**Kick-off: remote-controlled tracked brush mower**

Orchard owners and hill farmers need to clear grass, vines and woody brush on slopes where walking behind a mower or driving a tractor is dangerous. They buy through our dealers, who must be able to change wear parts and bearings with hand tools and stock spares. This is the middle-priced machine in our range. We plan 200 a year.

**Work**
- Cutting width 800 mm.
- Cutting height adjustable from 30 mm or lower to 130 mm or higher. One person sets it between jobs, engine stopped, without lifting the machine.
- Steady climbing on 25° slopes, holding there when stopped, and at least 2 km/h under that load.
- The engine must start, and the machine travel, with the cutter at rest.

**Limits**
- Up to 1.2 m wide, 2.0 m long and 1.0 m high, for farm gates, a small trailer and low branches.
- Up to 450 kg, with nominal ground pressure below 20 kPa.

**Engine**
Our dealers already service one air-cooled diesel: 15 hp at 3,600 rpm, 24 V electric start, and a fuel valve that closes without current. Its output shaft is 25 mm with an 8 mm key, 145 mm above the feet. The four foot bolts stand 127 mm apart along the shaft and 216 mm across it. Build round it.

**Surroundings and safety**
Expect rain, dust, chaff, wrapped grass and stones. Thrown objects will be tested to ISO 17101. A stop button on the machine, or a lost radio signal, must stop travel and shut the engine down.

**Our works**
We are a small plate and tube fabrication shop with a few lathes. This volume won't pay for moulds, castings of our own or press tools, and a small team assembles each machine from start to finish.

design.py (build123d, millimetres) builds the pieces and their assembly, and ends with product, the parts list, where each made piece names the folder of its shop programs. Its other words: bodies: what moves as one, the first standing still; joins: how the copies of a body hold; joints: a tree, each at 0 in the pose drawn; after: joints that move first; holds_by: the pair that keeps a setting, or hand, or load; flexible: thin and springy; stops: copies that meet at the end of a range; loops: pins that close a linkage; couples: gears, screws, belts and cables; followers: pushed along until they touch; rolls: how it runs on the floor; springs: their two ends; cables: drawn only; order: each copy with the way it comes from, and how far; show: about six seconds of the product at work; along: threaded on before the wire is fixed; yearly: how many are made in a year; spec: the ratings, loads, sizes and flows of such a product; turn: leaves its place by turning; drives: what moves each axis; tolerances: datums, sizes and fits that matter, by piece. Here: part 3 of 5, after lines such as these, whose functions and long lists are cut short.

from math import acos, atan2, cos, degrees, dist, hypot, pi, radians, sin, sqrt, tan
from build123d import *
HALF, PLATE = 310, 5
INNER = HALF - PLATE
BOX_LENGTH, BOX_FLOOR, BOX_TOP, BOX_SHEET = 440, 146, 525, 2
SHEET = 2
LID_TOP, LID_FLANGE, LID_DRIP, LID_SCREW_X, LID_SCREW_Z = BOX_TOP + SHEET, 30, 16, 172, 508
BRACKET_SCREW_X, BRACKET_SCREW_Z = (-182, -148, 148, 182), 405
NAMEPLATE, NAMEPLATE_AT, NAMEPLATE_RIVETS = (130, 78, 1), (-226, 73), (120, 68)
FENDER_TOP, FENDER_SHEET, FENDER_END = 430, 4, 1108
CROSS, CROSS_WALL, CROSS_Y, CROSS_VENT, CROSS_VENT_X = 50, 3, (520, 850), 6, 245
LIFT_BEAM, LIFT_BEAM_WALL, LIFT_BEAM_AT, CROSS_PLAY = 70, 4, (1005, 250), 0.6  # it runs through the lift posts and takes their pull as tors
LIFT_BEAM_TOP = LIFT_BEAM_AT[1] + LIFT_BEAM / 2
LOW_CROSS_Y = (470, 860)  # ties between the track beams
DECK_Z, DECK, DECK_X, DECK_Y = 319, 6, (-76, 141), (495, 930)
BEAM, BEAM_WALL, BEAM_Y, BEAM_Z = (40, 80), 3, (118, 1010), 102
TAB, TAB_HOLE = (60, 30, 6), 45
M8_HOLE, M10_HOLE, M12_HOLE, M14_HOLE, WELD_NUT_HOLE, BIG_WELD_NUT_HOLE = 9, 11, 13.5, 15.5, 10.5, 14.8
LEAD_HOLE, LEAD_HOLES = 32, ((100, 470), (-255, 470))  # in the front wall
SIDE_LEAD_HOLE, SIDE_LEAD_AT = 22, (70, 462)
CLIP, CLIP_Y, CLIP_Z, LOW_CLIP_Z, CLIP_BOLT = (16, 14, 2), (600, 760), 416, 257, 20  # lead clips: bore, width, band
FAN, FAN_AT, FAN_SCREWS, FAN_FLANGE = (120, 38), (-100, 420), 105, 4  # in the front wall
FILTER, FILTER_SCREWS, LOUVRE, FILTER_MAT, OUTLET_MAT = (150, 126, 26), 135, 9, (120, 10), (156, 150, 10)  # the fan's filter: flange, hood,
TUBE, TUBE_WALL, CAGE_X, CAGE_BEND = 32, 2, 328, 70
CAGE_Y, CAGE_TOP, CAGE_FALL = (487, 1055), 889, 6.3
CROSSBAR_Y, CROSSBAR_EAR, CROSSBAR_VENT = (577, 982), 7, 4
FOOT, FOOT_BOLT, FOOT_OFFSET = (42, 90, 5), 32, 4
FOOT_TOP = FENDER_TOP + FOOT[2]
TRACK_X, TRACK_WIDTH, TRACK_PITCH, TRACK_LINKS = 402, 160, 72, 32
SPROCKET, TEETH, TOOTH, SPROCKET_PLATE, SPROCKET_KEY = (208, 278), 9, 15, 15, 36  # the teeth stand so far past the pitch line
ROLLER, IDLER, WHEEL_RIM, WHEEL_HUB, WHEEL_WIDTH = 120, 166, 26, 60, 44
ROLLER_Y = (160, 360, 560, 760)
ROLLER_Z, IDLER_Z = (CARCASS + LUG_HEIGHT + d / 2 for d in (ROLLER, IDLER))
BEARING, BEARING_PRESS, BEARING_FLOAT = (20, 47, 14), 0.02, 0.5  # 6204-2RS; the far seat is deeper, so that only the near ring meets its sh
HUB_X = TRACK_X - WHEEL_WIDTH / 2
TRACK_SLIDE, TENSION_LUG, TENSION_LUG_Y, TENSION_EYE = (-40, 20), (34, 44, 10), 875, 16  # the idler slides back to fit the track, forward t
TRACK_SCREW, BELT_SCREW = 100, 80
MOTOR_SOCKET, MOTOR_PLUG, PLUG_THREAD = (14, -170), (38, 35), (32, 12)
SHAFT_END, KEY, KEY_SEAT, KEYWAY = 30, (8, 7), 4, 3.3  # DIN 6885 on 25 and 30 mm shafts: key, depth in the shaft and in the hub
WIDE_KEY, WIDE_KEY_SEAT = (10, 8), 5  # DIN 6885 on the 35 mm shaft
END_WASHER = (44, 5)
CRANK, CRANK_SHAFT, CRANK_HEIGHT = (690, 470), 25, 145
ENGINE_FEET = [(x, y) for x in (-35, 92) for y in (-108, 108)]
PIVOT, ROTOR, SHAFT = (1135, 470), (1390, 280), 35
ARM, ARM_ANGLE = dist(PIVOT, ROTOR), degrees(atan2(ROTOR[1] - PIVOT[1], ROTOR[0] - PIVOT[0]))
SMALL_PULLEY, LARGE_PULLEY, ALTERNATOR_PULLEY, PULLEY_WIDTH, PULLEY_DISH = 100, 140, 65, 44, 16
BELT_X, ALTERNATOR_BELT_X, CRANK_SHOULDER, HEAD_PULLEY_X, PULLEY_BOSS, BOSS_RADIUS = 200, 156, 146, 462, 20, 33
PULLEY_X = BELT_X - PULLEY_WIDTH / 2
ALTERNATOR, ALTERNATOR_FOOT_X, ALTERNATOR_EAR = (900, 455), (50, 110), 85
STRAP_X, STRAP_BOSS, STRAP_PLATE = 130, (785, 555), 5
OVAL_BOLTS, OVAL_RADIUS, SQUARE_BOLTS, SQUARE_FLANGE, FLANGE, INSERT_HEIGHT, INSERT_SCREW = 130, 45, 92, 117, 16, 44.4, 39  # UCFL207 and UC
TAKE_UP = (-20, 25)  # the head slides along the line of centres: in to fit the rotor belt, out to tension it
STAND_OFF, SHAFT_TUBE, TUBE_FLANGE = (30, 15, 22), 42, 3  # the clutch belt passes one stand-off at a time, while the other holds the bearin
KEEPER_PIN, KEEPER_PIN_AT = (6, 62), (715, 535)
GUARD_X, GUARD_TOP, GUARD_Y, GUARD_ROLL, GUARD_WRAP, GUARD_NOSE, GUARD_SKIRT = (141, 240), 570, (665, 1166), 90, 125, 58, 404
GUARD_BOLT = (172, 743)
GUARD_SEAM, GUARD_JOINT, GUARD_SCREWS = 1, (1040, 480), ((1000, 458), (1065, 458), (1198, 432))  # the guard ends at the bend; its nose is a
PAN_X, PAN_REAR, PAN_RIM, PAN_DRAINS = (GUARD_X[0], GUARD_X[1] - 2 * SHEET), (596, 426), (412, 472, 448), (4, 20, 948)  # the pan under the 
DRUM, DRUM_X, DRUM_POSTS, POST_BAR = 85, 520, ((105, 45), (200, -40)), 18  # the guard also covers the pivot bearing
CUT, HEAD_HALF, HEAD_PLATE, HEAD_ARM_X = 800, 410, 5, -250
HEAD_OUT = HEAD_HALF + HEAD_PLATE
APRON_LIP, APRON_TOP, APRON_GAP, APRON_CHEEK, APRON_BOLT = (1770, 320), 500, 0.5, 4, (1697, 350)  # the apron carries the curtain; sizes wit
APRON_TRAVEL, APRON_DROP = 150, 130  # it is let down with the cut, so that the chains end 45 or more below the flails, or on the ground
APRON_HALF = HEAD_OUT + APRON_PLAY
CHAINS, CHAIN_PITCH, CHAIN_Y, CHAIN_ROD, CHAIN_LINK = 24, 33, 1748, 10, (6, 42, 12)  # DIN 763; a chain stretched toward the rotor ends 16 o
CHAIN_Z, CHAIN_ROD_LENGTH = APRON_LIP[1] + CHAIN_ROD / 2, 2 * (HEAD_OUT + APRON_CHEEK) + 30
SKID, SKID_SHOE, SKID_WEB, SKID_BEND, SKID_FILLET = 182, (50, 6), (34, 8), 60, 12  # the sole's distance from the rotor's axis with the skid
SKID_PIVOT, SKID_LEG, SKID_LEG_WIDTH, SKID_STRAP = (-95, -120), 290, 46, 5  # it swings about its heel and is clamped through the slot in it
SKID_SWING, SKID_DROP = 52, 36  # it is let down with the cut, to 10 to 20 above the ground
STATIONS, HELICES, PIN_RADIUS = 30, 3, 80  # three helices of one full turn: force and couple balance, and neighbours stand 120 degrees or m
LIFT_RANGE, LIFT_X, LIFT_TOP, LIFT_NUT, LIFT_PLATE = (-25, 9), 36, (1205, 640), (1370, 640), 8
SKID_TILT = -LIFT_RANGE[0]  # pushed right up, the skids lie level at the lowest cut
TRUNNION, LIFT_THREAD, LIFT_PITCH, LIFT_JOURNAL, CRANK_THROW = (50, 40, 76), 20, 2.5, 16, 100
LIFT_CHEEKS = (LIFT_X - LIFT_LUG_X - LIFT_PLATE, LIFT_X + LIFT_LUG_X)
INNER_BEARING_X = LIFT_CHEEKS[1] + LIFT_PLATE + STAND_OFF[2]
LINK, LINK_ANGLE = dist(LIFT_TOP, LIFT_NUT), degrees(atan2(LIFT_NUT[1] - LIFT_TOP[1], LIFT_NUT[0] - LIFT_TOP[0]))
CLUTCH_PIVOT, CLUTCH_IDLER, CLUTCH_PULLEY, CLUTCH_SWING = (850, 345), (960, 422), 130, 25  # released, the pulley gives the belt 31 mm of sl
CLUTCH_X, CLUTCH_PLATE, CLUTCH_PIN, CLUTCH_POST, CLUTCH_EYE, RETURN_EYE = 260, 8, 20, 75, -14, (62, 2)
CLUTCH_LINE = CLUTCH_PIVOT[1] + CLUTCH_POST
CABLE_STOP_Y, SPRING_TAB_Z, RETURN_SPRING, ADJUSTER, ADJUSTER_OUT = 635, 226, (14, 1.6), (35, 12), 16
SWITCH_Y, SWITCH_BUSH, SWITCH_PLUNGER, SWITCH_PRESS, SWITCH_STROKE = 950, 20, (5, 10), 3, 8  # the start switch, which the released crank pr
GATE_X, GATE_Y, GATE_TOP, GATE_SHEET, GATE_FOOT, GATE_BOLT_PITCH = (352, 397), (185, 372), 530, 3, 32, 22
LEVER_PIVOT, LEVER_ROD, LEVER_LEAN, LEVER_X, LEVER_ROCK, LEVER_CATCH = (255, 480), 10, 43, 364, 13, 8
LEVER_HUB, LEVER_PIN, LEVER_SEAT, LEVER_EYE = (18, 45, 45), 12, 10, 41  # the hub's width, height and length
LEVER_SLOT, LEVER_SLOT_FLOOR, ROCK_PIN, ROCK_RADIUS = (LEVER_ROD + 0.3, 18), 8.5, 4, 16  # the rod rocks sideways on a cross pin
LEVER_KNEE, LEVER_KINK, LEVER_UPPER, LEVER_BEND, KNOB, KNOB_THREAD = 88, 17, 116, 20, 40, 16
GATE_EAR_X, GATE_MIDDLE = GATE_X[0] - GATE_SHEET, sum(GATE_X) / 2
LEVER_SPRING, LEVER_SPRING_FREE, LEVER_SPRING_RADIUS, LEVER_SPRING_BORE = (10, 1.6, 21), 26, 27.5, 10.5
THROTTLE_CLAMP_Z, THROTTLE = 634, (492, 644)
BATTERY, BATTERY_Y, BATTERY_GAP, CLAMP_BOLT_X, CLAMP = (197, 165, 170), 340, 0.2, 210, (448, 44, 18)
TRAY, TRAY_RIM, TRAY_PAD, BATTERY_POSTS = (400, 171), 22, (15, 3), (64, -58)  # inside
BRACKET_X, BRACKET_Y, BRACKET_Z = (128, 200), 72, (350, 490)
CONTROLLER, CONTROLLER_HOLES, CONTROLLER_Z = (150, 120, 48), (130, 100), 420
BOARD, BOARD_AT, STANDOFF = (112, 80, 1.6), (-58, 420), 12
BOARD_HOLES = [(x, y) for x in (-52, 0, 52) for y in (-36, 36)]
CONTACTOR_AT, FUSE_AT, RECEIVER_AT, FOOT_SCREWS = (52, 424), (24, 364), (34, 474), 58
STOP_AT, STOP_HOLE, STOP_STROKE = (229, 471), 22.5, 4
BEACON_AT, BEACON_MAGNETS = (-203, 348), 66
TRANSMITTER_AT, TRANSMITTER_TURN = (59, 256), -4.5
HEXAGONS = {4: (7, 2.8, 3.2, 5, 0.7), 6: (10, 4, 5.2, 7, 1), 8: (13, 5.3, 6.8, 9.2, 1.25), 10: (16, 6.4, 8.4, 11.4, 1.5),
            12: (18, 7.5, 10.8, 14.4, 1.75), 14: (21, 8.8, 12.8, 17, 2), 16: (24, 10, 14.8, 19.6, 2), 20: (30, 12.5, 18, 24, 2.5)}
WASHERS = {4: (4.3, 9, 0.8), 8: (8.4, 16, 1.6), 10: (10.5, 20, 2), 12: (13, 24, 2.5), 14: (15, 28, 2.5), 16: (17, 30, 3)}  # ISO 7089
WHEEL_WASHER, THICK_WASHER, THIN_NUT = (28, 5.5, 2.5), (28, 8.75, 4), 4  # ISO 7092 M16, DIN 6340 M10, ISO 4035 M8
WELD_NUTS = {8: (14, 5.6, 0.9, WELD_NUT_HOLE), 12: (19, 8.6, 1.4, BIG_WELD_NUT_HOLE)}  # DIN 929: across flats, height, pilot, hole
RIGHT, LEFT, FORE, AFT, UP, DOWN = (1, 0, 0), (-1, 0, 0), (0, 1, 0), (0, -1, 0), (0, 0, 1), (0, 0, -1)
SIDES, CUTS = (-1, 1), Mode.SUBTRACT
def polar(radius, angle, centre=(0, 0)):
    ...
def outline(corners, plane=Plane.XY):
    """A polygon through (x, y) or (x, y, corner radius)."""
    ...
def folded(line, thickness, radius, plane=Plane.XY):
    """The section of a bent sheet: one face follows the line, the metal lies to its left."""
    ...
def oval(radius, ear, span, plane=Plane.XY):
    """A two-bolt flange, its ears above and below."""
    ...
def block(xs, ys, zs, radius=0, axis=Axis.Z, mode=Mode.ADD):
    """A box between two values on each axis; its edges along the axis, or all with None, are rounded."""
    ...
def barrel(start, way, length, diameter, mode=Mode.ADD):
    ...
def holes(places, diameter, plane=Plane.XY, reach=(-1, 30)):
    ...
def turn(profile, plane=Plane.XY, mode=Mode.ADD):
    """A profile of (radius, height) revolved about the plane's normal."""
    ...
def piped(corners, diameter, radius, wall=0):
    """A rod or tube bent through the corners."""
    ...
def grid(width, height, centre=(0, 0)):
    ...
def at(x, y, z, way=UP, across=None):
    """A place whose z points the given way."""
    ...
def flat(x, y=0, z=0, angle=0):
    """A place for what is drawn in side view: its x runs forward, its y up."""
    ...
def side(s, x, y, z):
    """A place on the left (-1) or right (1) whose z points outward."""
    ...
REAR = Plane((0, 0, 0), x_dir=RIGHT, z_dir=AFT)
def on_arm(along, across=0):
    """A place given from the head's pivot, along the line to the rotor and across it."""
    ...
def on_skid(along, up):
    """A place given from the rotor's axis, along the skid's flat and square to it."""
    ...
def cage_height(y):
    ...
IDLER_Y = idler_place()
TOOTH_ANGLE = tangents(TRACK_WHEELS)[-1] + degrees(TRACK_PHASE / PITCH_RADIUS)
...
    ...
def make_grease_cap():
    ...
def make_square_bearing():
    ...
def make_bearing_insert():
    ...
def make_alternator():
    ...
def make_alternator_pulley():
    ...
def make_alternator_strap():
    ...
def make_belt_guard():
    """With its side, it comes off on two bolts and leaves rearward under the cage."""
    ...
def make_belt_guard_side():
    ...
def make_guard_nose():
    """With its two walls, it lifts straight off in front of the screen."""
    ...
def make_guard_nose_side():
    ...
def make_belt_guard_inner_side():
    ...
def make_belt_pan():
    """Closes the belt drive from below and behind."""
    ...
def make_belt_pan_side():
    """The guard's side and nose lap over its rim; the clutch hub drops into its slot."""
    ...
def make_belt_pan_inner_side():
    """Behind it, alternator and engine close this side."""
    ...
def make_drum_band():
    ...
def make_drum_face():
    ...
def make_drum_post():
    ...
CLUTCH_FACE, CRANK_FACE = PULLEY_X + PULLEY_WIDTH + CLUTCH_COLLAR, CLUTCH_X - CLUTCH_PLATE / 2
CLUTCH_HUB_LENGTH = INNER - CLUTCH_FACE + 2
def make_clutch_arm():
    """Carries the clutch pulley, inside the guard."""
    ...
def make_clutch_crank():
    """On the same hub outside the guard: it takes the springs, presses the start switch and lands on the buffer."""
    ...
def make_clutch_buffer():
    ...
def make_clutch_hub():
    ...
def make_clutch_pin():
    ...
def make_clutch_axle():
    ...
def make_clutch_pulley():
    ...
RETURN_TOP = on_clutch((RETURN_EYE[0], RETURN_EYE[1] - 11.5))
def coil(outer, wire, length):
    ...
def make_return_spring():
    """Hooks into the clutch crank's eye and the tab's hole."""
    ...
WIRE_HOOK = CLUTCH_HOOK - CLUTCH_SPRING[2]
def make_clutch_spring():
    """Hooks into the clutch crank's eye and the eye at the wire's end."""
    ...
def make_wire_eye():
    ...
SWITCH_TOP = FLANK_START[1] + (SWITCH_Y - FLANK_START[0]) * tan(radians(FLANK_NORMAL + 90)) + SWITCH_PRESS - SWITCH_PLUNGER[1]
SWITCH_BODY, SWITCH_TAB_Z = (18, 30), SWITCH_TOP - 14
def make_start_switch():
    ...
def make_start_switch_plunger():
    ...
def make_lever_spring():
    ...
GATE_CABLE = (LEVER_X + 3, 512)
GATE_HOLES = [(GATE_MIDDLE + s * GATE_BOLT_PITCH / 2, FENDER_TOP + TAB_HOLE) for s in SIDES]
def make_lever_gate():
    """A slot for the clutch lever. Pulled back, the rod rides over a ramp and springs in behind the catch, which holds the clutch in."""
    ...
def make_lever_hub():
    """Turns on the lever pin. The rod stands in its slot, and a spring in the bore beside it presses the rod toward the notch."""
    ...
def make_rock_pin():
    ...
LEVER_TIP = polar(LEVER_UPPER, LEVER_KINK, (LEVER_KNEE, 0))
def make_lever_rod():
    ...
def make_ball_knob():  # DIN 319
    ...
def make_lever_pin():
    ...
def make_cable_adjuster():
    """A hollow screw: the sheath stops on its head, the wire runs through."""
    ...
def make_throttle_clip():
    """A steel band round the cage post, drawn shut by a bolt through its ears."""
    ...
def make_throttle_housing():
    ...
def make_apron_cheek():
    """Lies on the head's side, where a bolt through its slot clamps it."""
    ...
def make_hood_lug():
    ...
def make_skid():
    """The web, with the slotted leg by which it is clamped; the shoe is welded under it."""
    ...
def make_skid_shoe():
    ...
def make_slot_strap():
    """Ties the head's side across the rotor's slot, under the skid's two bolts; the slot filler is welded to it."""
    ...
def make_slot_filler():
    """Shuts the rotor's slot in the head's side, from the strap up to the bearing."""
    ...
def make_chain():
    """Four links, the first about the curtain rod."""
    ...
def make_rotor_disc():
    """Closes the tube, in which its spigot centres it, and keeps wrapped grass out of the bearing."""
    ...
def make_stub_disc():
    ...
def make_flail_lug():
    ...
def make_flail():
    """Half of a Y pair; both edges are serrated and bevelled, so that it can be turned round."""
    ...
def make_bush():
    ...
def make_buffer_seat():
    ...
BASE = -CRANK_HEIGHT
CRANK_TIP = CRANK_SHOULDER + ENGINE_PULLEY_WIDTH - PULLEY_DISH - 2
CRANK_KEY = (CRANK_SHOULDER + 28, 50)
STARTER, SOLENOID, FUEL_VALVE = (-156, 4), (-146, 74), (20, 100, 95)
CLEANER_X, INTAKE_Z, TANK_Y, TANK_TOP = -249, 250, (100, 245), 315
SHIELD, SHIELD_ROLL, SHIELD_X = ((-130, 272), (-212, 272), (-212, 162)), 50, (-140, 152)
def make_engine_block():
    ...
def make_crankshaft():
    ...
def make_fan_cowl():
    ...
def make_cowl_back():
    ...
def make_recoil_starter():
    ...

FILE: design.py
def make_fuel_tank():
    with BuildPart() as part:
        block((-137, 153), TANK_Y, (TANK_TOP - 160, TANK_TOP), 26, None)
        block((-140, 156), (TANK_Y[0] - 3, TANK_Y[1] + 3), (TANK_TOP - 84, TANK_TOP - 80), 29)  # seam
        barrel((15, 178, TANK_TOP), UP, 14, 50)
    return part.part


def make_leak_hose():
    return piped([(16, -49.5, 296), (16, -84, 296), (-32, -112, 281), (-80, -76, 304), (-92, 45, 312), (-92, 76, 284), (-92, TANK_Y[0], 284)], 9, 28)


def make_injector_pipe():
    return piped([(16, -42, 318), (16, -42, 348), (44, -42, 348), (90, -22, 292), (104, 50, 272), (104, 88, 210), (104, 88, 105), (40, 88, 105)], 6, 14)


def make_tank_strap():
    with BuildPart() as part:
        block((-16, 16), (82, 190), (TANK_TOP, TANK_TOP + 3))
        for x in (-16, 13):
            block((x, x + 3), (82, 190), (TANK_TOP + 3, TANK_TOP + 8))
    return part.part


def make_fuel_cap():
    with BuildPart() as part:
        turn([(0, 0), (33, 0), (33, 22, 5), (20, 28), (0, 28)])
        holes([polar(36, 45 * k) for k in range(8)], 12)
    return part.part


def make_air_cleaner():
    """Oil bath type: bowl, body and rain cap, with toggle clips and the pipe to the inlet."""
    with BuildPart() as part:
        turn([(0, 118), (62, 118, 8), (66, 194), (73, 196), (73, 203), (70, 205), (70, 272), (72, 274), (72, 279), (66, 281), (66, 342), (73, 344), (73, 352), (60, 360), (46, 372, 40), (0, 376)], Plane((CLEANER_X, 0, 0)))
        barrel((CLEANER_X, 0, INTAKE_Z), RIGHT, -126 - CLEANER_X, 52)
        extrude(oval(32, 10, 72, Plane((-126, 0, INTAKE_Z), x_dir=FORE, z_dir=RIGHT)), 4, dir=RIGHT)
        for angle, low, high in ((-92, 272, 346), (-170, 172, 218), (-50, 186, 208), (70, 172, 218)):
            with Locations(Pos(CLEANER_X, 0, 0) * Rot(0, 0, angle) * Pos(70, 0, (low + high) / 2)):
                Box(16, 14, high - low)
        with Locations(Pos(CLEANER_X, 0, 0) * Rot(0, 0, -170)):  # the left clip's spring bail
            add(piped([(76, 0, 216), (88, 0, 208), (86, 0, 186), (76, 0, 176)], 3, 6))
    return part.part


def make_muffler():
    with BuildPart() as part:
        block((-134, 147), (-204, -94), (150, 264), 44, Axis.X)
        barrel((-172, -160, 208), RIGHT, 40, 38)
        barrel((-172, -160, 208), RIGHT, 36, 34, CUTS)
        add(piped([(99, 0, 232), (126, 0, 232), (126, -100, 222)], 34, 22))
        block((99, 106), (-22, 22), (200, 268), 8, Axis.X)
        for x, y, z, way in SHIELD_SCREWS:
            barrel(Vector(x, y, z) - Vector(way) * 16, way, 14.5, 14)
    return part.part


SHIELD_SCREWS = [(x, -148, SHIELD[0][1], UP) for x in (-78, 82)] + [(x, SHIELD[1][0], 190, AFT) for x in (-26, 82)]


def make_muffler_shield():
    centre, columns = (SHIELD[1][0] + SHIELD_ROLL, SHIELD[1][1] - SHIELD_ROLL), [54 * k for k in range(-2, 3)]
    with BuildPart() as part:
        extrude(folded(SHIELD, 1.5, SHIELD_ROLL - 1.5, Plane.YZ.offset(SHIELD_X[0])), SHIELD_X[1] - SHIELD_X[0], dir=RIGHT)
        for angle, drop, xs in ((92, 0, columns), (143, 0, columns[:2] + columns[3:]), (180, 13, columns)):
            for x in xs:
                barrel((x, centre[0], centre[1] - drop), (0, *polar(1, angle)), 60, 21, CUTS)
    return part.part


def make_shield_screw():
    return turned([(0, 0), (7, 0), (7, 1), (5, 1), (5, 4.5, 3), (0, 4.5)])


def make_starter_motor():
    with BuildPart() as part:
        turn([(0, -48), (38, -48), (38, 60), (39, 60), (39, 88, 8), (0, 88)], Plane((0, *STARTER), z_dir=RIGHT))
    return part.part


def make_starter_solenoid():
    with BuildPart() as part:
        turn([(0, -8), (23.5, -8, 2), (23.5, 54, 2), (19, 54), (19, 62), (0, 62)], Plane((0, *SOLENOID), z_dir=RIGHT))
        for s in SIDES:
            barrel((62, SOLENOID[0], SOLENOID[1] + s * 10), RIGHT, 16, 8)
        barrel((62, SOLENOID[0] - 13, SOLENOID[1]), RIGHT, 10, 5)  # terminal 50
    return part.part


def make_fuel_valve():
    return turned([(0, 0), (8, 0), (8, 8), (15, 8), (15, 42, 3), (0, 42)])


# Electrics

def make_battery():
    length, width, height = BATTERY
    with BuildPart() as part:
        block((-length / 2, length / 2), (-width / 2, width / 2), (0, height), 4, None)
        for s in SIDES:
            barrel((s * BATTERY_POSTS[0], BATTERY_POSTS[1], height), UP, 10, 18)
    return part.part


def make_battery_tray():
    x, y = (v / 2 + SHEET for v in TRAY)
    with BuildPart() as part:
        extrude(folded([(-y, TRAY_RIM), (-y, 0), (y, 0), (y, TRAY_RIM)], SHEET, SHEET, Plane.YZ), x - 8, both=True)
        extrude(folded([(-x, TRAY_RIM), (-x, 0), (x, 0), (x, TRAY_RIM)], SHEET, SHEET, Plane.XZ), y - 8, both=True)
    return part.part


def make_battery_pad():
    """Lines the tray's rim: it takes up the cases' tolerance and cushions them."""
    height, thickness = TRAY_PAD
    with BuildPart() as part:
        with BuildSketch():
            Rectangle(*TRAY)
            Rectangle(TRAY[0] - 2 * thickness, TRAY[1] - 2 * thickness, mode=CUTS)
        extrude(amount=height)
    return part.part


def make_battery_clamp():
    length, width, height = CLAMP
    with BuildPart() as part:
        extrude(folded([(-width / 2, height), (-width / 2, 0), (width / 2, 0), (width / 2, height)], SHEET, SHEET, Plane.YZ), length / 2, both=True)
        holes([(s * CLAMP_BOLT_X, 0) for s in SIDES], M8_HOLE)
    return part.part


def make_controller_bracket():
    (web, tip), wall = BRACKET_X, BOX_SHEET
    with BuildPart() as part:
        line = [(-tip, wall), (-web, wall), (-web, BRACKET_Y - SHEET), (web, BRACKET_Y - SHEET), (web, wall), (tip, wall)]
        extrude(folded(line, SHEET, SHEET, Plane.XY.offset(BRACKET_Z[0])), BRACKET_Z[1] - BRACKET_Z[0], dir=UP)
        reach = (-BRACKET_Y - 1, 0)
        holes([(x, BRACKET_SCREW_Z) for x in BRACKET_SCREW_X], WELD_NUT_HOLE, REAR, reach)
        holes(grid(*CONTROLLER_HOLES, (0, CONTROLLER_Z)), 4.5, REAR, reach)
        holes(SMALL_FEET, 5.4, REAR, reach)
        holes(STANDOFFS, 4.2, REAR, reach)
    return part.part

def make_motor_controller():
    length, width, height = CONTROLLER
    with BuildPart() as part:
        block((-length / 2, length / 2), (-width / 2, width / 2), (6, height), 5)
        chamfer(part.faces().sort_by(Axis.Z)[-1].edges(), 4)
        for x, y in grid(*CONTROLLER_HOLES):
            barrel((x, y, 0), UP, 6, 12)
        holes(grid(*CONTROLLER_HOLES), 4, reach=(0, 12))
        for radius in (10, 19, 28):  # fan grille
            turn([(radius, height - 3), (radius + 5, height - 3), (radius + 5, height), (radius, height)], Plane((0, -20, 0)), CUTS)
        for s in SIDES:  # terminal blocks
            block(sorted((s * length / 2, s * (length / 2 + 10))), (-45, 45), (6, 26))
    return part.part


def make_box_fan():
    size, depth = FAN
    with BuildPart() as part:
        block((-size / 2, size / 2), (-size / 2, size / 2), (0, FAN_FLANGE), 6)
        barrel((0, 0, 0), UP, depth, size)
        barrel((0, 0, 0), UP, depth, size - 5, CUTS)
        barrel((0, 0, 6), UP, depth - 6, 48)
        for k in range(7):
            with Locations(Rot(0, 0, 360 * k / 7) * Pos(38, 0, 19) * Rot(40, 0, 0)):
                Box(34, 24, 1.5)
        block((1 - size / 2, size / 2 - 1), (-3, 3), (depth - 4, depth))
        holes(grid(FAN_SCREWS, FAN_SCREWS), 4.5)
    return part.part


def make_filter_hood():
    """Louvres that open downward, in front of the mat."""
    (flange, hood, depth), room = FILTER, FILTER_MAT[0] / 2
    with BuildPart() as part:
        block((-flange / 2, flange / 2), (-flange / 2, flange / 2), (0, FAN_FLANGE), 6)
        block((-hood / 2, hood / 2), (-hood / 2, hood / 2), (0, depth), 4)
        block((-room, room), (-room, room), (0, depth - LOUVRE), mode=CUTS)
        for y in range(-56, 44, 12):
            extrude(outline([(y, depth - LOUVRE), (y + LOUVRE, depth - LOUVRE), (y + 2 * LOUVRE, depth), (y + LOUVRE, depth)], Plane.YZ), room - 4, both=True, mode=CUTS)
        holes(grid(FILTER_SCREWS, FILTER_SCREWS), 4.5)
    return part.part


def mat(width, height, thickness):
    with BuildPart() as part:
        block((-width / 2, width / 2), (-height / 2, height / 2), (0, thickness))
    return part.part


def make_filter_mat():
    return mat(FILTER_MAT[0], *FILTER_MAT)


def make_outlet_mat():
    return mat(*OUTLET_MAT)


def make_relay_board():
    with BuildPart() as part:
        with BuildSketch():
            Rectangle(*BOARD[:2])
        extrude(amount=BOARD[2])
        holes(BOARD_HOLES, 3.2)
    return part.part


def footed(width, depth, height, studs):
    with BuildPart() as part:
        block((-FOOT_SCREWS / 2 - 6, FOOT_SCREWS / 2 + 6), (-10, 10), (0, 4), 4)
        block((-width / 2, width / 2), (-depth / 2, depth / 2), (0, height), 5)
        for x, y in studs:
            barrel((x, y, height), UP, 12, 8)
        holes([(s * FOOT_SCREWS / 2, 0) for s in SIDES], 4.5)
    return part.part


def make_contactor():
    return footed(44, 50, 62, [(-12, 0), (12, 0)])


def make_fuse_holder():
    return footed(46, 24, 22, [(-15, 0), (15, 0)])


def make_control_fuse_holder():
    return footed(44, 18, 20, [(-12, 0), (12, 0)])


def make_starter_relay():
    return footed(38, 38, 36, grid(18, 18))


def make_lead_clip():
    hole, width, band = CLIP
    with BuildPart() as part:
        barrel((-width / 2, 0, hole / 2 + band), RIGHT, width, hole + 2 * band)
        block((-width / 2, width / 2), (-CLIP_BOLT - 7, 0), (0, band))
        barrel((-width / 2, 0, hole / 2 + band), RIGHT, width, hole, CUTS)
        holes([(0, -CLIP_BOLT)], 6.6)
    return part.part


def make_receiver():
    with BuildPart() as part:
        block((-23, 23), (-13, 13), (0, 14), 2, None)
    return part.part


def make_stop_switch():
    with BuildPart() as part:
        block((-34, 34), (-34, 34), (0, 24), 10)
        fillet(part.faces().sort_by(Axis.Z)[-1].edges(), 4)
        block((-8, 26), (-35, -30), (4, 14), 2, Axis.Y, CUTS)  # window in the cover
        barrel((0, 0, 0), DOWN, PLATE + 12, 22)
        holes([(0, 0)], 12.1, reach=(4, 25))
    return part.part


def make_stop_knob():
    with BuildPart() as part:
        block((-21, 21), (-21, 21), (24 + STOP_STROKE, 40), 12)
        fillet(part.faces().sort_by(Axis.Z)[-1].edges(), 3)
        barrel((0, 0, 4 + STOP_STROKE), UP, 20, 12)
    return part.part


def make_stop_contacts():
    with BuildPart() as part:
        block((-20, 20), (-16, 16), (0, 45), 4)
        holes([(0, 0)], 22, reach=(0, 15))
    return part.part


def make_isolator_bezel():
    with BuildPart() as part:
        turn([(0, -BOX_SHEET - 12), (11, -BOX_SHEET - 12), (11, 0), (24, 0), (24, 6, 3), (6.05, 6), (6.05, -8), (0, -8)])
    return part.part


def make_isolator_key():
    with BuildPart() as part:
        barrel((0, 0, -8), UP, 22, 12)
        block((-26, 26), (-6, 6), (10, 28), 4, None)
    return part.part


def make_isolator_body():
    with BuildPart() as part:
        turn([(11, 0), (24, 0), (24, 45, 4), (0, 45), (0, 15), (11, 15)])
        for s in SIDES:
            barrel((s * 12, 0, 45), UP, 12, 10)
    return part.part


MAGNET_PLACES = [polar(BEACON_MAGNETS, a) for a in (-95, 25, 145)]


def make_beacon_base():
    with BuildPart() as part:
        turn([(0, 7), (75, 7), (75, 12, 2), (60, 12), (58, 38), (0, 38)])
        holes(MAGNET_PLACES, 5)
    return part.part


def make_beacon_magnet():
    return turned([(0, 0), (15, 0), (15, 7), (2.5, 7), (2.5, 12), (5, 12), (5, 17), (2.5, 17), (2.5, 22), (0, 22)])


def make_beacon_lens():
    ribs = [p for z in range(54, 150, 8) for p in ((55.5 - z / 60, z), (56.3 - z / 60, z + 4))]
    crown = [p for r in range(44, 5, -8) for p in ((r, 165 - r / 11), (r - 4, 166 - r / 11))]
    return turned([(52, 38), (58, 38), (58, 47), (55, 48), *ribs, (52.5, 156), *crown, (0, 165), (0, 160), (49, 154)])


def make_antenna():
    return turned([(0, 0), (24, 0), (24, 6), (21, 18, 10), (8, 32), (5.5, 36), (5.5, 102, 4), (0, 102)])


def grommet(hole, wall):
    a, b = hole / 2 - 4, hole / 2
    return turned([(a, -3), (b - 0.5, -3), (b + 1.2, -0.5), (b + 1.2, 0), (b, 0), (b, wall), (b + 4, wall), (b + 4, wall + 3, 1.5), (a, wall + 3)])


def make_lead_grommet():
    return grommet(LEAD_HOLE, BOX_SHEET)


def make_side_grommet():
    return grommet(SIDE_LEAD_HOLE, PLATE)


GIMBAL, DISPLAY, DISPLAY_Y, KEYPAD, KEYPAD_X, FACE = (56, 24), (68, 48), -58, (16, 54), 44, 44
TOGGLES = [place for s in SIDES for place in (Pos(s * 60, 66, FACE + 1), Pos(s * 85, 54, FACE - 1) * Rot(0, s * 40, 0))]


def make_transmitter():
    with BuildPart() as part:
        extrude(outline([(-88, -106, 22), (88, -106, 22), (90, 20, 200), (88, 72, 26), (0, 108, 170), (-88, 72, 26), (-90, 20, 200)]), FACE)
        fillet(part.faces().sort_by(Axis.Z)[-1].edges() + part.faces().sort_by(Axis.Z)[0].edges(), 8)
        extrude(outline([(-48, -96, 8), (48, -96, 8), (60, -80, 8), (62, -18, 4), (-62, -18, 4), (-60, -80, 8)], Plane.XY.offset(FACE - 2)), 4, dir=UP, taper=20)
        block((-20, 20), (-20, 92), (FACE - 4, FACE + 2), 5)
        block((-9, 9), (-12, 8), (FACE, FACE + 4), 3)  # power key
        block((-6, 6), (18, 23), (FACE - 6, FACE + 3), 2, mode=CUTS)  # eye for the neck strap
        for s in SIDES:
            block((s * 64 - 8, s * 64 + 8), (-118, -100), (0, 32), 3, None)  # feet
            turn([(0, FACE - 2), (31, FACE - 2), (31, FACE), (29, FACE + 2), (0, FACE + 2)], Plane((s * GIMBAL[0], GIMBAL[1], 0)))
            barrel((s * GIMBAL[0], GIMBAL[1], FACE - 12), UP, 20, 54, CUTS)
            for y in range(-72, -24, 9):  # grip ribs
                block(sorted((s * 65, s * 80)), (y, y + 4), (FACE - 2, FACE + 1))
        add([place * Solid.make_cylinder(5, 8, Plane.XY.offset(-8)) for place in TOGGLES])
        for x, (width, height) in ((0, DISPLAY), (-KEYPAD_X, KEYPAD), (KEYPAD_X, KEYPAD)):
            block((x - width / 2, x + width / 2), (DISPLAY_Y - height / 2, DISPLAY_Y + height / 2), (FACE, FACE + 3), 2, mode=CUTS)
    return part.part


def make_transmitter_gimbal():
    with BuildPart() as part:
        barrel((0, 0, -12), UP, 10, 53.6)
        block((-17, 17), (-14, 14), (-8, 0), 3, mode=CUTS)
        barrel((-17, 0, -6), RIGHT, 34, 10)
    return part.part


def make_transmitter_stick():
    return turned([(0, 0), (2, 0), (2, 9), (4.5, 9), (4.5, 27, 2), (0, 27)])


def inlay(width, height):
    with BuildPart() as part:
        block((-width / 2, width / 2), (-height / 2, height / 2), (0, 1.5), 2)
    return part.part


def make_transmitter_keypad():
    return inlay(*KEYPAD)


def make_transmitter_display():
    return inlay(*DISPLAY)


def make_transmitter_button():
    return turned([(0, 0), (5.5, 0), (5.5, 3, 1.5), (0, 3)])


def make_transmitter_knob():
    return turned([(0, 0), (6, 0), (5, 15, 2), (0, 15)])


def make_transmitter_toggle():
    return turned([(0, 0), (4, 0), (4, 4), (1.5, 4), (2.8, 22), (0, 22)])


# Standard parts

def hexagon(diameter, height):
    flats = HEXAGONS[diameter][0]
    edge = flats * 0.062
    with BuildPart() as part:
        with BuildSketch():
            RegularPolygon(flats / 2, 6, major_radius=False)
        extrude(amount=height)
        turn([(0, 0), (flats / 2, 0), (flats * 0.58, edge), (flats * 0.58, height - edge), (flats / 2, height), (0, height)], mode=Mode.INTERSECT)
    return part.part


def shank(diameter, length):
    turn([(0, 0), (diameter / 2, 0), (diameter / 2, 0.5 - length), (diameter / 2 - 0.5, -length), (0, -length)])


def make_bolt(diameter, length):
    with BuildPart() as part:
        add(hexagon(diameter, HEXAGONS[diameter][1]))
        shank(diameter, length)
    return part.part


def make_nut(diameter, lock=True):
    flats, _, height, top, _ = HEXAGONS[diameter]
    with BuildPart() as part:
        add(hexagon(diameter, height))
        if lock:
            turn([(0, height), (flats * 0.47, height), (flats * 0.4, top), (0, top)])
        holes([(0, 0)], diameter)
    return part.part


def make_washer(diameter):
    hole, outer, thickness = WASHERS[diameter]
    return coil(outer, (outer - hole) / 2, thickness)


def make_round_screw(diameter, length, head, height, socket):
    with BuildPart() as part:
        turn([(0, 0), (head / 2, 0), (head / 2, height, 0.8 * height), (0, height)])
        shank(diameter, length)
        with BuildSketch(Plane.XY.offset(height)):
            RegularPolygon(socket / 2, 6, major_radius=False)
        extrude(amount=-0.6 * height, mode=CUTS)
    return part.part


def make_thin_nut():
    with BuildPart() as part:
        add(hexagon(8, THIN_NUT))
        holes([(0, 0)], 8)
    return part.part


def make_set_screw(diameter, length):
    with BuildPart() as part:
        shank(diameter, length)
    return part.part


def make_clinch_nut(thread, neck, outer, height, reach):
    return turned([(thread / 2, -reach), (neck / 2, -reach), (neck / 2, 0), (outer / 2, 0), (outer / 2, height), (thread / 2, height)])


def make_weld_nut(diameter):
    flats, height, pilot, hole = WELD_NUTS[diameter]
    with BuildPart() as part:
        with BuildSketch():
            RegularPolygon(flats / 2, 6, major_radius=False)
        extrude(amount=height)
        barrel((0, 0, 0), DOWN, pilot, hole - 0.1)
        holes([(0, 0)], diameter, reach=(-pilot, height))
    return part.part


def make_rivet(diameter, grip):
    r, head = diameter / 2, 0.875 * diameter
    return turned([(0, -grip - 1.8), (head, -grip - 1.8, 1.7), (head, -grip), (r, -grip), (r, 0), (head, 0), (head, 1.8, 1.7), (0, 1.8)])


def make_key(width, height, length):
    """Lies in its seat: x outward from the seat's floor, z along the shaft."""
    with BuildPart() as part:
        with BuildSketch(Plane((0, 0, 0), x_dir=UP, z_dir=RIGHT)):
            SlotOverall(length, width)
        extrude(amount=height)
    return part.part


def make_inner_ring():
    return coil(28.6, 4.3, BEARING[2])


def make_outer_ring():
    return turned(ring(BEARING[1], 29.2, BEARING[2]))


# Places of the copies

OVER = Rot(180, 0, 0)
WHEELS = [side(s, HUB_X, y, z) for s in SIDES for y, z in AXLES]
CLUTCH_WHEEL_AT = at(PULLEY_X + PULLEY_WIDTH, *CLUTCH_IDLER, LEFT)
HUBS = WHEELS + [CLUTCH_WHEEL_AT]
GEARBOXES = [side(s, INNER, *SPROCKET) for s in SIDES]
ENGINE = Pos(0, *CRANK)
OVALS = [at(-INNER, *PIVOT, RIGHT), at(INNER, *PIVOT, LEFT), flat(HEAD_OUT, *PIVOT, ARM_ANGLE), flat(INNER_BEARING_X, *PIVOT)]
EARS = [[place * Pos(0, s * OVAL_BOLTS / 2, 0) for s in SIDES] for place in OVALS]
OVAL_FRONTS = [[ear * Pos(0, 0, FLANGE) for ear in ears] for ears in EARS]
OVAL_BACKS = [[ear * OVER * Pos(0, 0, grip) for ear in ears] for ears, grip in zip(EARS, (PLATE, PLATE + TUBE_FLANGE, HEAD_PLATE, STAND_OFF[2] + LIFT_PLATE))]
OVAL_WASHED = [[back * Pos(0, 0, WASHERS[14][2]) for back in backs] for backs in OVAL_BACKS[:3]]
ROTOR_INSERTS = [side(s, HEAD_OUT, *ROTOR) for s in SIDES]
SQUARES = [place * Rot(0, 0, s * SKID_TILT) for s, place in zip(SIDES, ROTOR_INSERTS)]
SKID_HEEL_AT, SKID_CLAMP_AT, SKID_X = on_skid(*SKID_PIVOT), on_skid(*SKID_CLAMP), HEAD_OUT + SKID_STRAP
SKID_OUT, SKID_DOWN = SKID_X + SKID_WEB[1], Pos(*SKID_PIVOT) * Rot(0, 0, -SKID_DROP) * Pos(-SKID_PIVOT[0], -SKID_PIVOT[1])
SKID_CLAMPS, APRON_CLAMPS = ([side(s, x, *place) for s in SIDES] for x, place in ((SKID_OUT, SKID_CLAMP_AT), (APRON_HALF + APRON_CHEEK, APRON_BOLT)))
APRON, CURTAIN_AT = Pos(0, 0, -APRON_DROP), (CHAIN_Y, CHAIN_Z - APRON_DROP)
PINS = [flat(x, *ROTOR, angle) * Pos(PIN_RADIUS, 0, 0) for x, angle in FLAIL_STATIONS]
TRUNNIONS = [flat(LIFT_X, *place, LINK_ANGLE) for place in (LIFT_TOP, LIFT_NUT)]
TRUNNION_ENDS = [place * end * Pos(0, 0, TRUNNION[2] / 2) for place in TRUNNIONS for end in (OVER, Pos())]
LINK_WAY = (0, *polar(1, LINK_ANGLE))
SCREW = at(LIFT_X, *LIFT_TOP, LINK_WAY, LEFT)
LEVER = flat(LEVER_X, *LEVER_PIVOT, LEVER_LEAN)
KNOB_AT = LEVER * Pos(0, *LEVER_TIP) * Rot(LEVER_KINK - 90, 0, 0) * Pos(0, 0, -KNOB_THREAD)
SHAFT_ENDS = [flat(HEAD_PULLEY_X, *place) for place in (PIVOT, ROTOR)]
END_WASHERS = ([place * Pos(0, 0, OUTPUT_SHOULDER + WHEEL_WIDTH) for place in GEARBOXES] + [flat(CRANK_TIP + 2, *CRANK)] + [place * Pos(0, 0, PULLEY_SEAT) for place in SHAFT_ENDS])
GATE_TAB_Y = (GATE_Y[0] + GATE_SHEET, GATE_Y[1] - GATE_SHEET - TAB[2])
GATE_BOLTS = [at(x, y, z, way) for y, way in zip(GATE_Y, (AFT, FORE)) for x, z in GATE_HOLES]
LID_BOLTS = [at(s * LID_SCREW_X, y, LID_SCREW_Z, way) for y, way in ((-SHEET, AFT), (BOX_LENGTH + SHEET, FORE)) for s in SIDES]
SWITCH_AT = Pos(CLUTCH_X, SWITCH_Y, SWITCH_TOP)
TABS = ([at(INNER, CABLE_STOP_Y, CLUTCH_LINE, FORE, LEFT), at(INNER, RETURN_TOP[0], SPRING_TAB_Z - TAB[2], UP, LEFT), at(INNER, SWITCH_Y, SWITCH_TAB_Z, UP, LEFT)]
        + [at(x, ALTERNATOR[0], DECK_Z + DECK, way, UP) for x, way in zip(ALTERNATOR_FOOT_X, (LEFT, RIGHT))])
# The belt tension screws press with their heads: the left one on the pivot's sleeve, the right one on the bearing.
ARM_WAY, JACK_ROOM = (0, *polar(1, ARM_ANGLE)), HEXAGONS[12][1] + HEXAGONS[12][2] - TAKE_UP[0]
JACKS = [at(x, *on_arm(radius), ARM_WAY, RIGHT) for x, radius in ((HEAD_ARM_X + LIFT_PLATE, SLEEVE[0] / 2), (HEAD_OUT, OVAL_RADIUS))]
TENSION_LUGS = [at(s * (HALF + BEAM[0]), TENSION_LUG_Y, IDLER_Z, FORE, (s, 0, 0)) for s in SIDES] + [place * Pos(0, 0, JACK_ROOM) for place in JACKS]
AXLE_SEATS = [side(s, INNER, y, z) * OVER for s in SIDES for y, z in AXLES] + [flat(HEAD_ARM_X + LIFT_PLATE + SLEEVE[2], *PIVOT)]
CLIPS = [flat(-INNER, y, CLIP_Z) for y in CLIP_Y] + [at(INNER, y, LOW_CLIP_Z, LEFT) for y in CLIP_Y]
ADJUSTERS = [(at(GATE_CABLE[0], GATE_Y[1], GATE_CABLE[1], FORE), GATE_SHEET), (at(CLUTCH_X, CABLE_STOP_Y, CLUTCH_LINE, AFT), TAB[2])]
WEB = at(0, BRACKET_Y, 0, FORE, LEFT)
TRANSMITTER = Pos(*TRANSMITTER_AT, LID_TOP) * Rot(0, 0, TRANSMITTER_TURN)
BEACON = Pos(*BEACON_AT, LID_TOP)
THROTTLE_AXIS = (CAGE_X + TUBE / 2 + 20, *THROTTLE)


def on_web(x, z, off=0):
    return WEB * Pos(-x, z, off)


def on_wall(x, z):
    return at(x, BOX_LENGTH - BOX_SHEET, z, AFT)


PANEL_FEET = [(on_web(*place), SHEET) for place in SMALL_FEET] + [(on_wall(*place), BOX_SHEET) for place in WALL_FEET]
FILTER_SEATS = [at(x, BOX_LENGTH + FAN_FLANGE, z, FORE) for x, z in FILTER_FEET]
FILTER_AT = at(FAN_AT[0], BOX_LENGTH, FAN_AT[1], FORE)


if __name__ == "__main__":
    fender, hoop, crossbar, foot, tab = make_fender(), make_cage_hoop(), make_crossbar(), make_cage_foot(), make_tab()
    track, sprocket, sprocket_hub, roller, idler, axle = make_track(), make_sprocket(), make_sprocket_hub(), make_roller(), make_idler(), make_wheel_axle()
    gearbox, motor, output, spacer, inner, outer = make_gearbox(), make_track_motor(), make_gearbox_output(), make_bearing_spacer(), make_inner_ring(), make_outer_ring()
    cross, tension_lug, post, hood_lug, skid = make_cross_member(), make_tension_lug(), make_lift_post(), make_hood_lug(), make_skid()
    oval_bearing, square, insert, head_pulley, end_washer, drum_post = make_oval_bearing(), make_square_bearing(), make_bearing_insert(), make_head_pulley(), make_end_washer(), make_drum_post()
    sleeve, adjuster, keypad, clip = make_axle_sleeve(), make_cable_adjuster(), make_transmitter_keypad(), make_lead_clip()
    wheel_washer, thin_nut, flap_screw, fuse_holder = coil(*WHEEL_WASHER), make_thin_nut(), make_round_screw(8, 25, 14, 4.4, 5), make_fuse_holder()
    shoe, filler, stand_off, grease_cap, gate_foot, motor_plug = make_skid_shoe(), make_slot_filler(), make_bearing_stand_off(), make_grease_cap(), make_gate_foot(), make_motor_plug()
    disc, stub_disc, lug, flail, bush, chain = make_rotor_disc(), make_stub_disc(), make_flail_lug(), make_flail(), make_bush(), make_chain()
    strap, shield_screw, battery, magnet, lead_grommet = make_tank_strap(), make_shield_screw(), make_battery(), make_beacon_magnet(), make_lead_grommet()
    gimbal, stick, button, knob, toggle = make_transmitter_gimbal(), make_transmitter_stick(), make_transmitter_button(), make_transmitter_knob(), make_transmitter_toggle()
    bolt = {size: make_bolt(*size) for size in ((6, 16), (6, 35), (8, 12), (8, 16), (8, 20), (8, 25), (8, 90), (8, 200), (10, 25), (10, 35), (10, 40),
                                                (12, 25), (12, 35), (12, 40), (12, BELT_SCREW), (12, TRACK_SCREW), (14, 45), (14, 65))}
    locknut, washer = {d: make_nut(d) for d in HEXAGONS}, {d: make_washer(d) for d in WASHERS}
    jam_nut, set_screw, rivet = make_nut(12, lock=False), make_set_screw(8, 8), make_rivet(3, NAMEPLATE[2] + SHEET)
    button_screw, screw_m4, screw_m3 = make_round_screw(8, 12, 14, 4.4, 5), make_round_screw(4, 10, 8, 3.1, 2.5), make_round_screw(3, 6, 5.6, 2.4, 2)
    filter_screw = make_round_screw(4, 16, 8, 3.1, 2.5)
    weld_nut, big_weld_nut, clinch_m4, standoff = make_weld_nut(8), make_weld_nut(12), make_clinch_nut(4, 5.4, 7.9, 2, 0.9), coil(4.2, 0.6, STANDOFF)
    sprocket_key, head_key, drum_screw = make_key(*KEY, SPROCKET_KEY), make_key(*KEY, HEAD_KEY[1]), make_round_screw(8, 16, 14, 4.4, 5)
    slot_strap, cheek, skid_screw, buffer_seat, outlet_mat = make_slot_strap(), make_apron_cheek(), make_round_screw(10, 35, 17.5, 5.5, 6), make_buffer_seat(), make_outlet_mat()

    assembly = Compound(children=[
        flat(-HALF) * make_left_side_plate(),  # Left side plate-1
        flat(INNER) * make_right_side_plate(),  # Right side plate-1
        Pos() * make_box_shell(),  # Box shell-1
        *[Pos(0, *place) * cross for place in [(y, DECK_Z - CROSS / 2) for y in CROSS_Y] + [(y, BEAM_Z + (BEAM[1] - CROSS) / 2) for y in LOW_CROSS_Y]],  # Cross member
        Pos(0, *LIFT_BEAM_AT) * make_lift_beam(),  # Lift beam-1
        flat(-HALF - BEAM[0], 0, BEAM_Z) * make_left_track_beam(),  # Left track beam-1
        flat(HALF + BEAM[0], 0, BEAM_Z) * make_right_track_beam(),  # Right track beam-1
        *[place * sleeve for place in [side(s, HALF, y, z) for s in SIDES for y, z in AXLES] + [flat(HEAD_ARM_X + LIFT_PLATE, *PIVOT)]],  # Axle sleeve
        *[place * tension_lug for place in TENSION_LUGS],  # Tension lug
        Pos(-HALF, 0, FENDER_TOP) * Rot(0, 180, 0) * fender,  # Fender-1
        Pos(HALF, 0, FENDER_TOP - FENDER_SHEET) * fender,  # Fender-2
        Pos(0, 0, DECK_Z) * make_engine_plate(),  # Engine plate-1
        *[flat(x) * post for x in LIFT_CHEEKS],  # Lift post
        *[place * tab for place in TABS],  # Tab
        *[at(GATE_MIDDLE, y, FENDER_TOP, FORE, UP) * gate_foot for y in GATE_TAB_Y],  # Gate foot
        Pos() * make_belt_pan(),  # Belt pan-1
        flat(PAN_X[1]) * make_belt_pan_side(),  # Belt pan side-1
        flat(PAN_X[0] - SHEET) * make_belt_pan_inner_side(),  # Belt pan inner side-1
        *[at(PAN_X[1], *place, LEFT) * weld_nut for place in GUARD_SCREWS],  # Guard nut

        Pos() * make_lid(),  # Lid-1
        Pos(*NAMEPLATE_AT, LID_TOP) * make_nameplate(),  # Nameplate-1
        *[Pos(x, y, LID_TOP + NAMEPLATE[2]) * rivet for x, y in grid(*NAMEPLATE_RIVETS, NAMEPLATE_AT)],  # Nameplate rivet
        *[at(s * LID_SCREW_X, y, LID_SCREW_Z, way) * weld_nut for y, way in ((BOX_SHEET, FORE), (BOX_LENGTH - BOX_SHEET, AFT)) for s in SIDES],  # Lid nut
        *[place * washer[8] for place in LID_BOLTS],  # Lid washer
        *[place * Pos(0, 0, WASHERS[8][2]) * bolt[8, 16] for place in LID_BOLTS],  # Lid bolt, thread lock

        *[Pos(s * CAGE_X, 0, 0) * hoop for s in SIDES],  # Cage hoop
        *[Pos(0, y, cage_height(y)) * Rot(90 - CAGE_FALL, 0, 0) * crossbar for y in CROSSBAR_Y],  # Crossbar
        *[Pos(s * (CAGE_X + FOOT_OFFSET), y, FENDER_TOP) * foot for s in SIDES for y in CAGE_Y],  # Cage foot
        at(0, CAGE_Y[1] + SHEET / 2, 0, AFT) * make_screen(),  # Screen-1
        *[Pos(s * x, y, FOOT_TOP) * washer[8] for s in SIDES for x, y in FOOT_BOLTS],  # Cage washer
        *[Pos(s * x, y, FOOT_TOP + WASHERS[8][2]) * bolt[8, 25] for s in SIDES for x, y in FOOT_BOLTS],  # Cage bolt
        *[at(s * x, y, FENDER_TOP - FENDER_SHEET, DOWN) * locknut[8] for s in SIDES for x, y in FOOT_BOLTS],  # Cage nut

        *[flat(s * TRACK_X) * track for s in SIDES],  # Track
        *[place * gearbox for place in GEARBOXES],  # Gearbox
        *[place * motor for place in GEARBOXES],  # Track motor
        *[place * Pos(MOTOR_SOCKET[0], 0, MOTOR_SOCKET[1]) * OVER * motor_plug for place in GEARBOXES],  # Motor plug
        *[place * output for place in GEARBOXES],  # Gearbox output
        *[place * Pos(x, y, PLATE) * bolt[10, 25] for place in GEARBOXES for x, y in GEARBOX_HOLES],  # Gearbox bolt, thread lock
        *[place * Pos(SHAFT_END / 2 - KEY_SEAT, 0, OUTPUT_SHOULDER + 21) * sprocket_key for place in GEARBOXES],  # Sprocket key
        *[place * Pos(0, 0, OUTPUT_SHOULDER) * sprocket_hub for place in GEARBOXES],  # Sprocket hub

        *[flat(s * TRACK_X - SPROCKET_PLATE / 2, *SPROCKET, TOOTH_ANGLE) * sprocket for s in SIDES],  # Sprocket
        *[place * end_washer for place in END_WASHERS],  # End washer
        *[place * Pos(0, 0, END_WASHER[1]) * bolt[10, 25] for place in END_WASHERS],  # End bolt, thread lock
        *[place * axle for place in WHEELS],  # Wheel axle
        *[place * washer[16] for place in AXLE_SEATS],  # Axle washer
        *[place * Pos(0, 0, WASHERS[16][2]) * locknut[16] for place in AXLE_SEATS],  # Axle nut
        *[side(s, HUB_X, y, ROLLER_Z) * roller for s in SIDES for y in ROLLER_Y],  # Roller
        *[side(s, HUB_X, IDLER_Y, IDLER_Z) * idler for s in SIDES],  # Idler
        *[place * Pos(0, 0, z) * inner for place in HUBS for z in (0, WHEEL_WIDTH - BEARING[2])],  # Bearing 2RS inner ring
        *[place * Pos(0, 0, z) * outer for place in HUBS for z in (0, WHEEL_WIDTH - BEARING[2])],  # Bearing 2RS outer ring
        *[place * Pos(0, 0, BEARING[2]) * spacer for place in HUBS],  # Bearing spacer
        *[place * Pos(0, 0, WHEEL_WIDTH) * wheel_washer for place in WHEELS],  # Wheel washer
        *[place * Pos(0, 0, WHEEL_WIDTH + WHEEL_WASHER[2]) * locknut[16] for place in WHEELS],  # Wheel nut
        *[at(s * (HALF + BEAM[0] + TENSION_EYE), IDLER_Y - 18 - TRACK_SCREW, IDLER_Z, AFT) * bolt[12, TRACK_SCREW] for s in SIDES],  # Track tension screw
        *[place * Pos(TENSION_EYE, 0, HEXAGONS[12][1]) * OVER * bolt[12, BELT_SCREW] for place in JACKS],  # Belt tension screw
        *[place * Pos(TENSION_EYE, 0, 0) * face * jam_nut for face in (OVER, Pos(0, 0, TENSION_LUG[2])) for place in TENSION_LUGS],  # Tension nut

        ENGINE * make_engine_block(),  # Engine block-1
        flat(0, *CRANK) * make_crankshaft(),  # Crankshaft-1
        ENGINE * make_fan_cowl(),  # Fan cowl-1
        ENGINE * make_cowl_back(),  # Cowl back-1
        ENGINE * make_recoil_starter(),  # Recoil starter-1
        ENGINE * make_fuel_tank(),  # Fuel tank-1
        *[ENGINE * Pos(x, 0, 0) * strap for x in (-34, 70)],  # Tank strap
        ENGINE * Pos(15, 178, TANK_TOP + 14) * make_fuel_cap(),  # Fuel cap-1
        ENGINE * make_leak_hose(),  # Leak-off hose-1
        ENGINE * make_injector_pipe(),  # Injector pipe-1
        ENGINE * make_air_cleaner(),  # Air cleaner-1
        ENGINE * make_muffler(),  # Muffler-1
        ENGINE * make_muffler_shield(),  # Muffler shield-1
        *[ENGINE * at(*place) * shield_screw for place in SHIELD_SCREWS],  # Shield screw
        ENGINE * make_starter_motor(),  # Starter motor-1
        ENGINE * make_starter_solenoid(),  # Starter solenoid-1
        ENGINE * at(*FUEL_VALVE, FORE) * make_fuel_valve(),  # Fuel valve-1
        *[at(x, CRANK[0] + y, DECK_Z, DOWN) * washer[10] for x, y in ENGINE_FEET],  # Engine washer
        *[at(x, CRANK[0] + y, DECK_Z - WASHERS[10][2], DOWN) * bolt[10, 40] for x, y in ENGINE_FEET],  # Engine bolt
        *[Pos(x, CRANK[0] + y, CRANK[1] + BASE + 18) * locknut[10] for x, y in ENGINE_FEET],  # Engine nut
        flat(0, *CRANK) * Pos(CRANK_SHAFT / 2 - KEY_SEAT, 0, CRANK_KEY[0]) * make_key(*KEY, CRANK_KEY[1]),  # Crank key-1
        flat(CRANK_SHOULDER, *CRANK) * make_engine_pulley(),  # Engine pulley-1

        flat(0, *ALTERNATOR) * make_alternator(),  # Alternator-1
        flat(0, *ALTERNATOR) * make_alternator_pulley(),  # Alternator pulley-1
        flat(ALTERNATOR_BELT_X) * make_alternator_belt(),  # Alternator belt-1
        flat(ALTERNATOR_FOOT_X[0] - TAB[2], *ALTERNATOR_PIVOT) * OVER * bolt[8, 90],  # Alternator bolt-1
        flat(ALTERNATOR_FOOT_X[1] + TAB[2], *ALTERNATOR_PIVOT) * locknut[8],  # Alternator nut-1
        flat(STRAP_X, *STRAP_BOSS, STRAP_ANGLE) * make_alternator_strap(),  # Alternator strap-1
        *[flat(STRAP_X + STRAP_PLATE, *place) * bolt[8, 20] for place in (STRAP_BOSS, ALTERNATOR_TOP)],  # Strap bolt, thread lock

        flat(0, *PIVOT) * make_countershaft(),  # Countershaft-1
        flat(0, *PIVOT) * Pos(SHAFT / 2 - WIDE_KEY_SEAT, 0, MIDDLE_KEY[0]) * make_key(*WIDE_KEY, MIDDLE_KEY[1]),  # Countershaft key-1
        flat(PULLEY_X, *PIVOT) * make_countershaft_pulley(),  # Countershaft pulley-1
        at(PULLEY_X - PULLEY_BOSS / 2, PIVOT[0] - SHAFT / 2 - 16, PIVOT[1], AFT) * make_set_screw(8, 16),  # Pulley set screw-1
        side(-1, -HEAD_ARM_X, *PIVOT) * make_pivot_shaft(),  # Pivot shaft-1
        flat(HALF, *PIVOT) * make_tube_flange(),  # Tube flange-1
        flat(HALF + TUBE_FLANGE, *PIVOT) * make_shaft_tube(),  # Shaft tube-1
        flat(BELT_X) * make_clutch_belt(),  # Clutch belt-1
        Pos() * make_belt_keeper(),  # Belt keeper-1
        at(GUARD_X[1] - SHEET, *KEEPER_PIN_AT, LEFT) * make_keeper_pin(),  # Keeper pin-1
        *[place * oval_bearing for place in OVALS],  # Oval bearing
        *[place * insert for place in OVALS],  # Oval bearing insert
        *[place * at(-50, 0, 25, LEFT) * grease_cap for place in OVALS],  # Grease cap
        *[place * bolt[14, 45] for place in OVAL_FRONTS[0] + OVAL_WASHED[1] + OVAL_WASHED[2]],  # Oval bearing bolt
        *[place * bolt[14, 65] for place in OVAL_BACKS[3]],  # Inner bearing bolt
        *[place * OVER * stand_off for place in EARS[3]],  # Bearing stand-off
        *[place * washer[14] for backs in OVAL_BACKS[:3] for place in backs],  # Oval bearing washer
        *[place * locknut[14] for place in OVAL_WASHED[0] + OVAL_FRONTS[1] + OVAL_FRONTS[2] + OVAL_FRONTS[3]],  # Oval bearing nut
        *[place * at(0, SHAFT / 2 + 8, INSERT_SCREW, FORE) * set_screw for place in OVALS + ROTOR_INSERTS],  # Insert set screw
        *[place * head_pulley for place in SHAFT_ENDS],  # Head pulley
        *[flat(0, *place) * Pos(SHAFT_END / 2 - KEY_SEAT, 0, HEAD_KEY[0]) * head_key for place in (PIVOT, ROTOR)],  # Head pulley key
        flat(HEAD_PULLEY_X + PULLEY_WIDTH / 2) * make_rotor_belt(),  # Rotor belt-1

        Pos() * make_belt_guard(),  # Belt guard-1
        flat(GUARD_X[1] - SHEET) * make_belt_guard_side(),  # Belt guard side-1
        Pos() * make_guard_nose(),  # Guard nose-1
        flat(GUARD_X[1] - SHEET) * make_guard_nose_side(),  # Guard nose side-1
        flat(GUARD_X[0]) * make_belt_guard_inner_side(),  # Belt guard inner side-1
        Pos(*GUARD_BOLT, GUARD_TOP) * washer[8],  # Guard washer-1
        Pos(*GUARD_BOLT, GUARD_TOP + WASHERS[8][2]) * bolt[8, 16],  # Guard top bolt, thread lock-1
        *[flat(GUARD_X[1], *place) * bolt[8, 12] for place in GUARD_SCREWS],  # Guard side bolt, thread lock
        flat(HEAD_OUT, *PIVOT, ARM_ANGLE) * make_drum_band(),  # Drum band-1
        flat(DRUM_X - SHEET, *PIVOT, ARM_ANGLE) * make_drum_face(),  # Drum face-1
        *[flat(HEAD_OUT, *place) * drum_post for place in POST_PLACES],  # Drum post
        *[flat(DRUM_X, *place) * washer[8] for place in POST_PLACES],  # Drum washer
        *[at(x, *place, way) * drum_screw for x, way in ((HEAD_HALF, LEFT), (DRUM_X + WASHERS[8][2], RIGHT)) for place in POST_PLACES],  # Drum screw, thread lock

        flat(CLUTCH_FACE, *CLUTCH_PIVOT) * make_clutch_arm(),  # Clutch arm-1
        flat(CRANK_FACE, *CLUTCH_PIVOT) * make_clutch_crank(),  # Clutch crank-1
        Pos(CLUTCH_X, BUFFER_Y, LIFT_BEAM_TOP) * make_clutch_buffer(),  # Clutch buffer-1
        flat(INNER - CLUTCH_HUB_LENGTH, *CLUTCH_PIVOT) * make_clutch_hub(),  # Clutch hub-1
        flat(INNER, *CLUTCH_PIVOT) * make_clutch_pin(),  # Clutch pin-1
        flat(HALF, *CLUTCH_PIVOT) * locknut[12],  # Clutch pin nut-1
        CLUTCH_WHEEL_AT * make_clutch_axle(),  # Clutch axle-1
        CLUTCH_WHEEL_AT * Pos(0, 0, WHEEL_WIDTH) * coil(*THICK_WASHER),  # Clutch axle washer-1
        CLUTCH_WHEEL_AT * Pos(0, 0, WHEEL_WIDTH + THICK_WASHER[2]) * make_round_screw(10, 20, 17.5, 5.5, 6),  # Clutch axle screw, thread lock-1
        CLUTCH_WHEEL_AT * make_clutch_pulley(),  # Clutch pulley-1
        Pos(CLUTCH_X, RETURN_TOP[0], SPRING_TAB_Z) * make_return_spring(),  # Return spring-1
        at(CLUTCH_X, WIRE_HOOK, CLUTCH_LINE, FORE) * make_clutch_spring(),  # Clutch spring-1
        at(CLUTCH_X, WIRE_HOOK, CLUTCH_LINE, FORE) * make_wire_eye(),  # Wire eye-1
        SWITCH_AT * make_start_switch(),  # Start switch-1
        SWITCH_AT * make_start_switch_plunger(),  # Start switch plunger-1
        *[Pos(CLUTCH_X, SWITCH_Y, SWITCH_TAB_Z + z) * thin_nut for z in (-THIN_NUT, TAB[2])],  # Switch nut
        Pos() * make_lever_gate(),  # Lever gate-1
        *[place * washer[8] for place in GATE_BOLTS],  # Gate washer
        *[place * Pos(0, 0, WASHERS[8][2]) * bolt[8, 25] for place in GATE_BOLTS],  # Gate bolt
        *[place * Pos(0, 0, -GATE_SHEET - TAB[2]) * OVER * locknut[8] for place in GATE_BOLTS],  # Gate nut
        LEVER * make_lever_hub(),  # Lever hub-1
        LEVER * at(-LEVER_HUB[0] / 2, ROCK_RADIUS, 0, RIGHT) * make_rock_pin(),  # Rock pin-1
        LEVER * make_lever_rod(),  # Lever rod-1
        KNOB_AT * make_ball_knob(),  # Ball knob-1
        at(GATE_EAR_X, *LEVER_PIVOT, LEFT) * make_lever_pin(),  # Lever pin-1
        at(GATE_EAR_X - GATE_SHEET, *LEVER_PIVOT, LEFT) * washer[8],  # Lever pin washer-1
        at(GATE_EAR_X - GATE_SHEET - WASHERS[8][2], *LEVER_PIVOT, LEFT) * locknut[8],  # Lever pin nut-1
        LEVER * Pos(0, LEVER_SPRING_RADIUS, LEVER_ROD / 2) * make_lever_spring(),  # Lever spring-1
        *[place * Pos(0, 0, ADJUSTER_OUT) * adjuster for place, _ in ADJUSTERS],  # Cable adjuster
        *[place * Pos(0, 0, z) * thin_nut for place, grip in ADJUSTERS for z in (0, -grip - THIN_NUT)],  # Adjuster nut
        Pos(CAGE_X, CAGE_Y[0], THROTTLE_CLAMP_Z) * make_throttle_clip(),  # Throttle clip-1
        Pos(CAGE_X, CAGE_Y[0], THROTTLE_CLAMP_Z) * make_throttle_housing(),  # Throttle housing-1
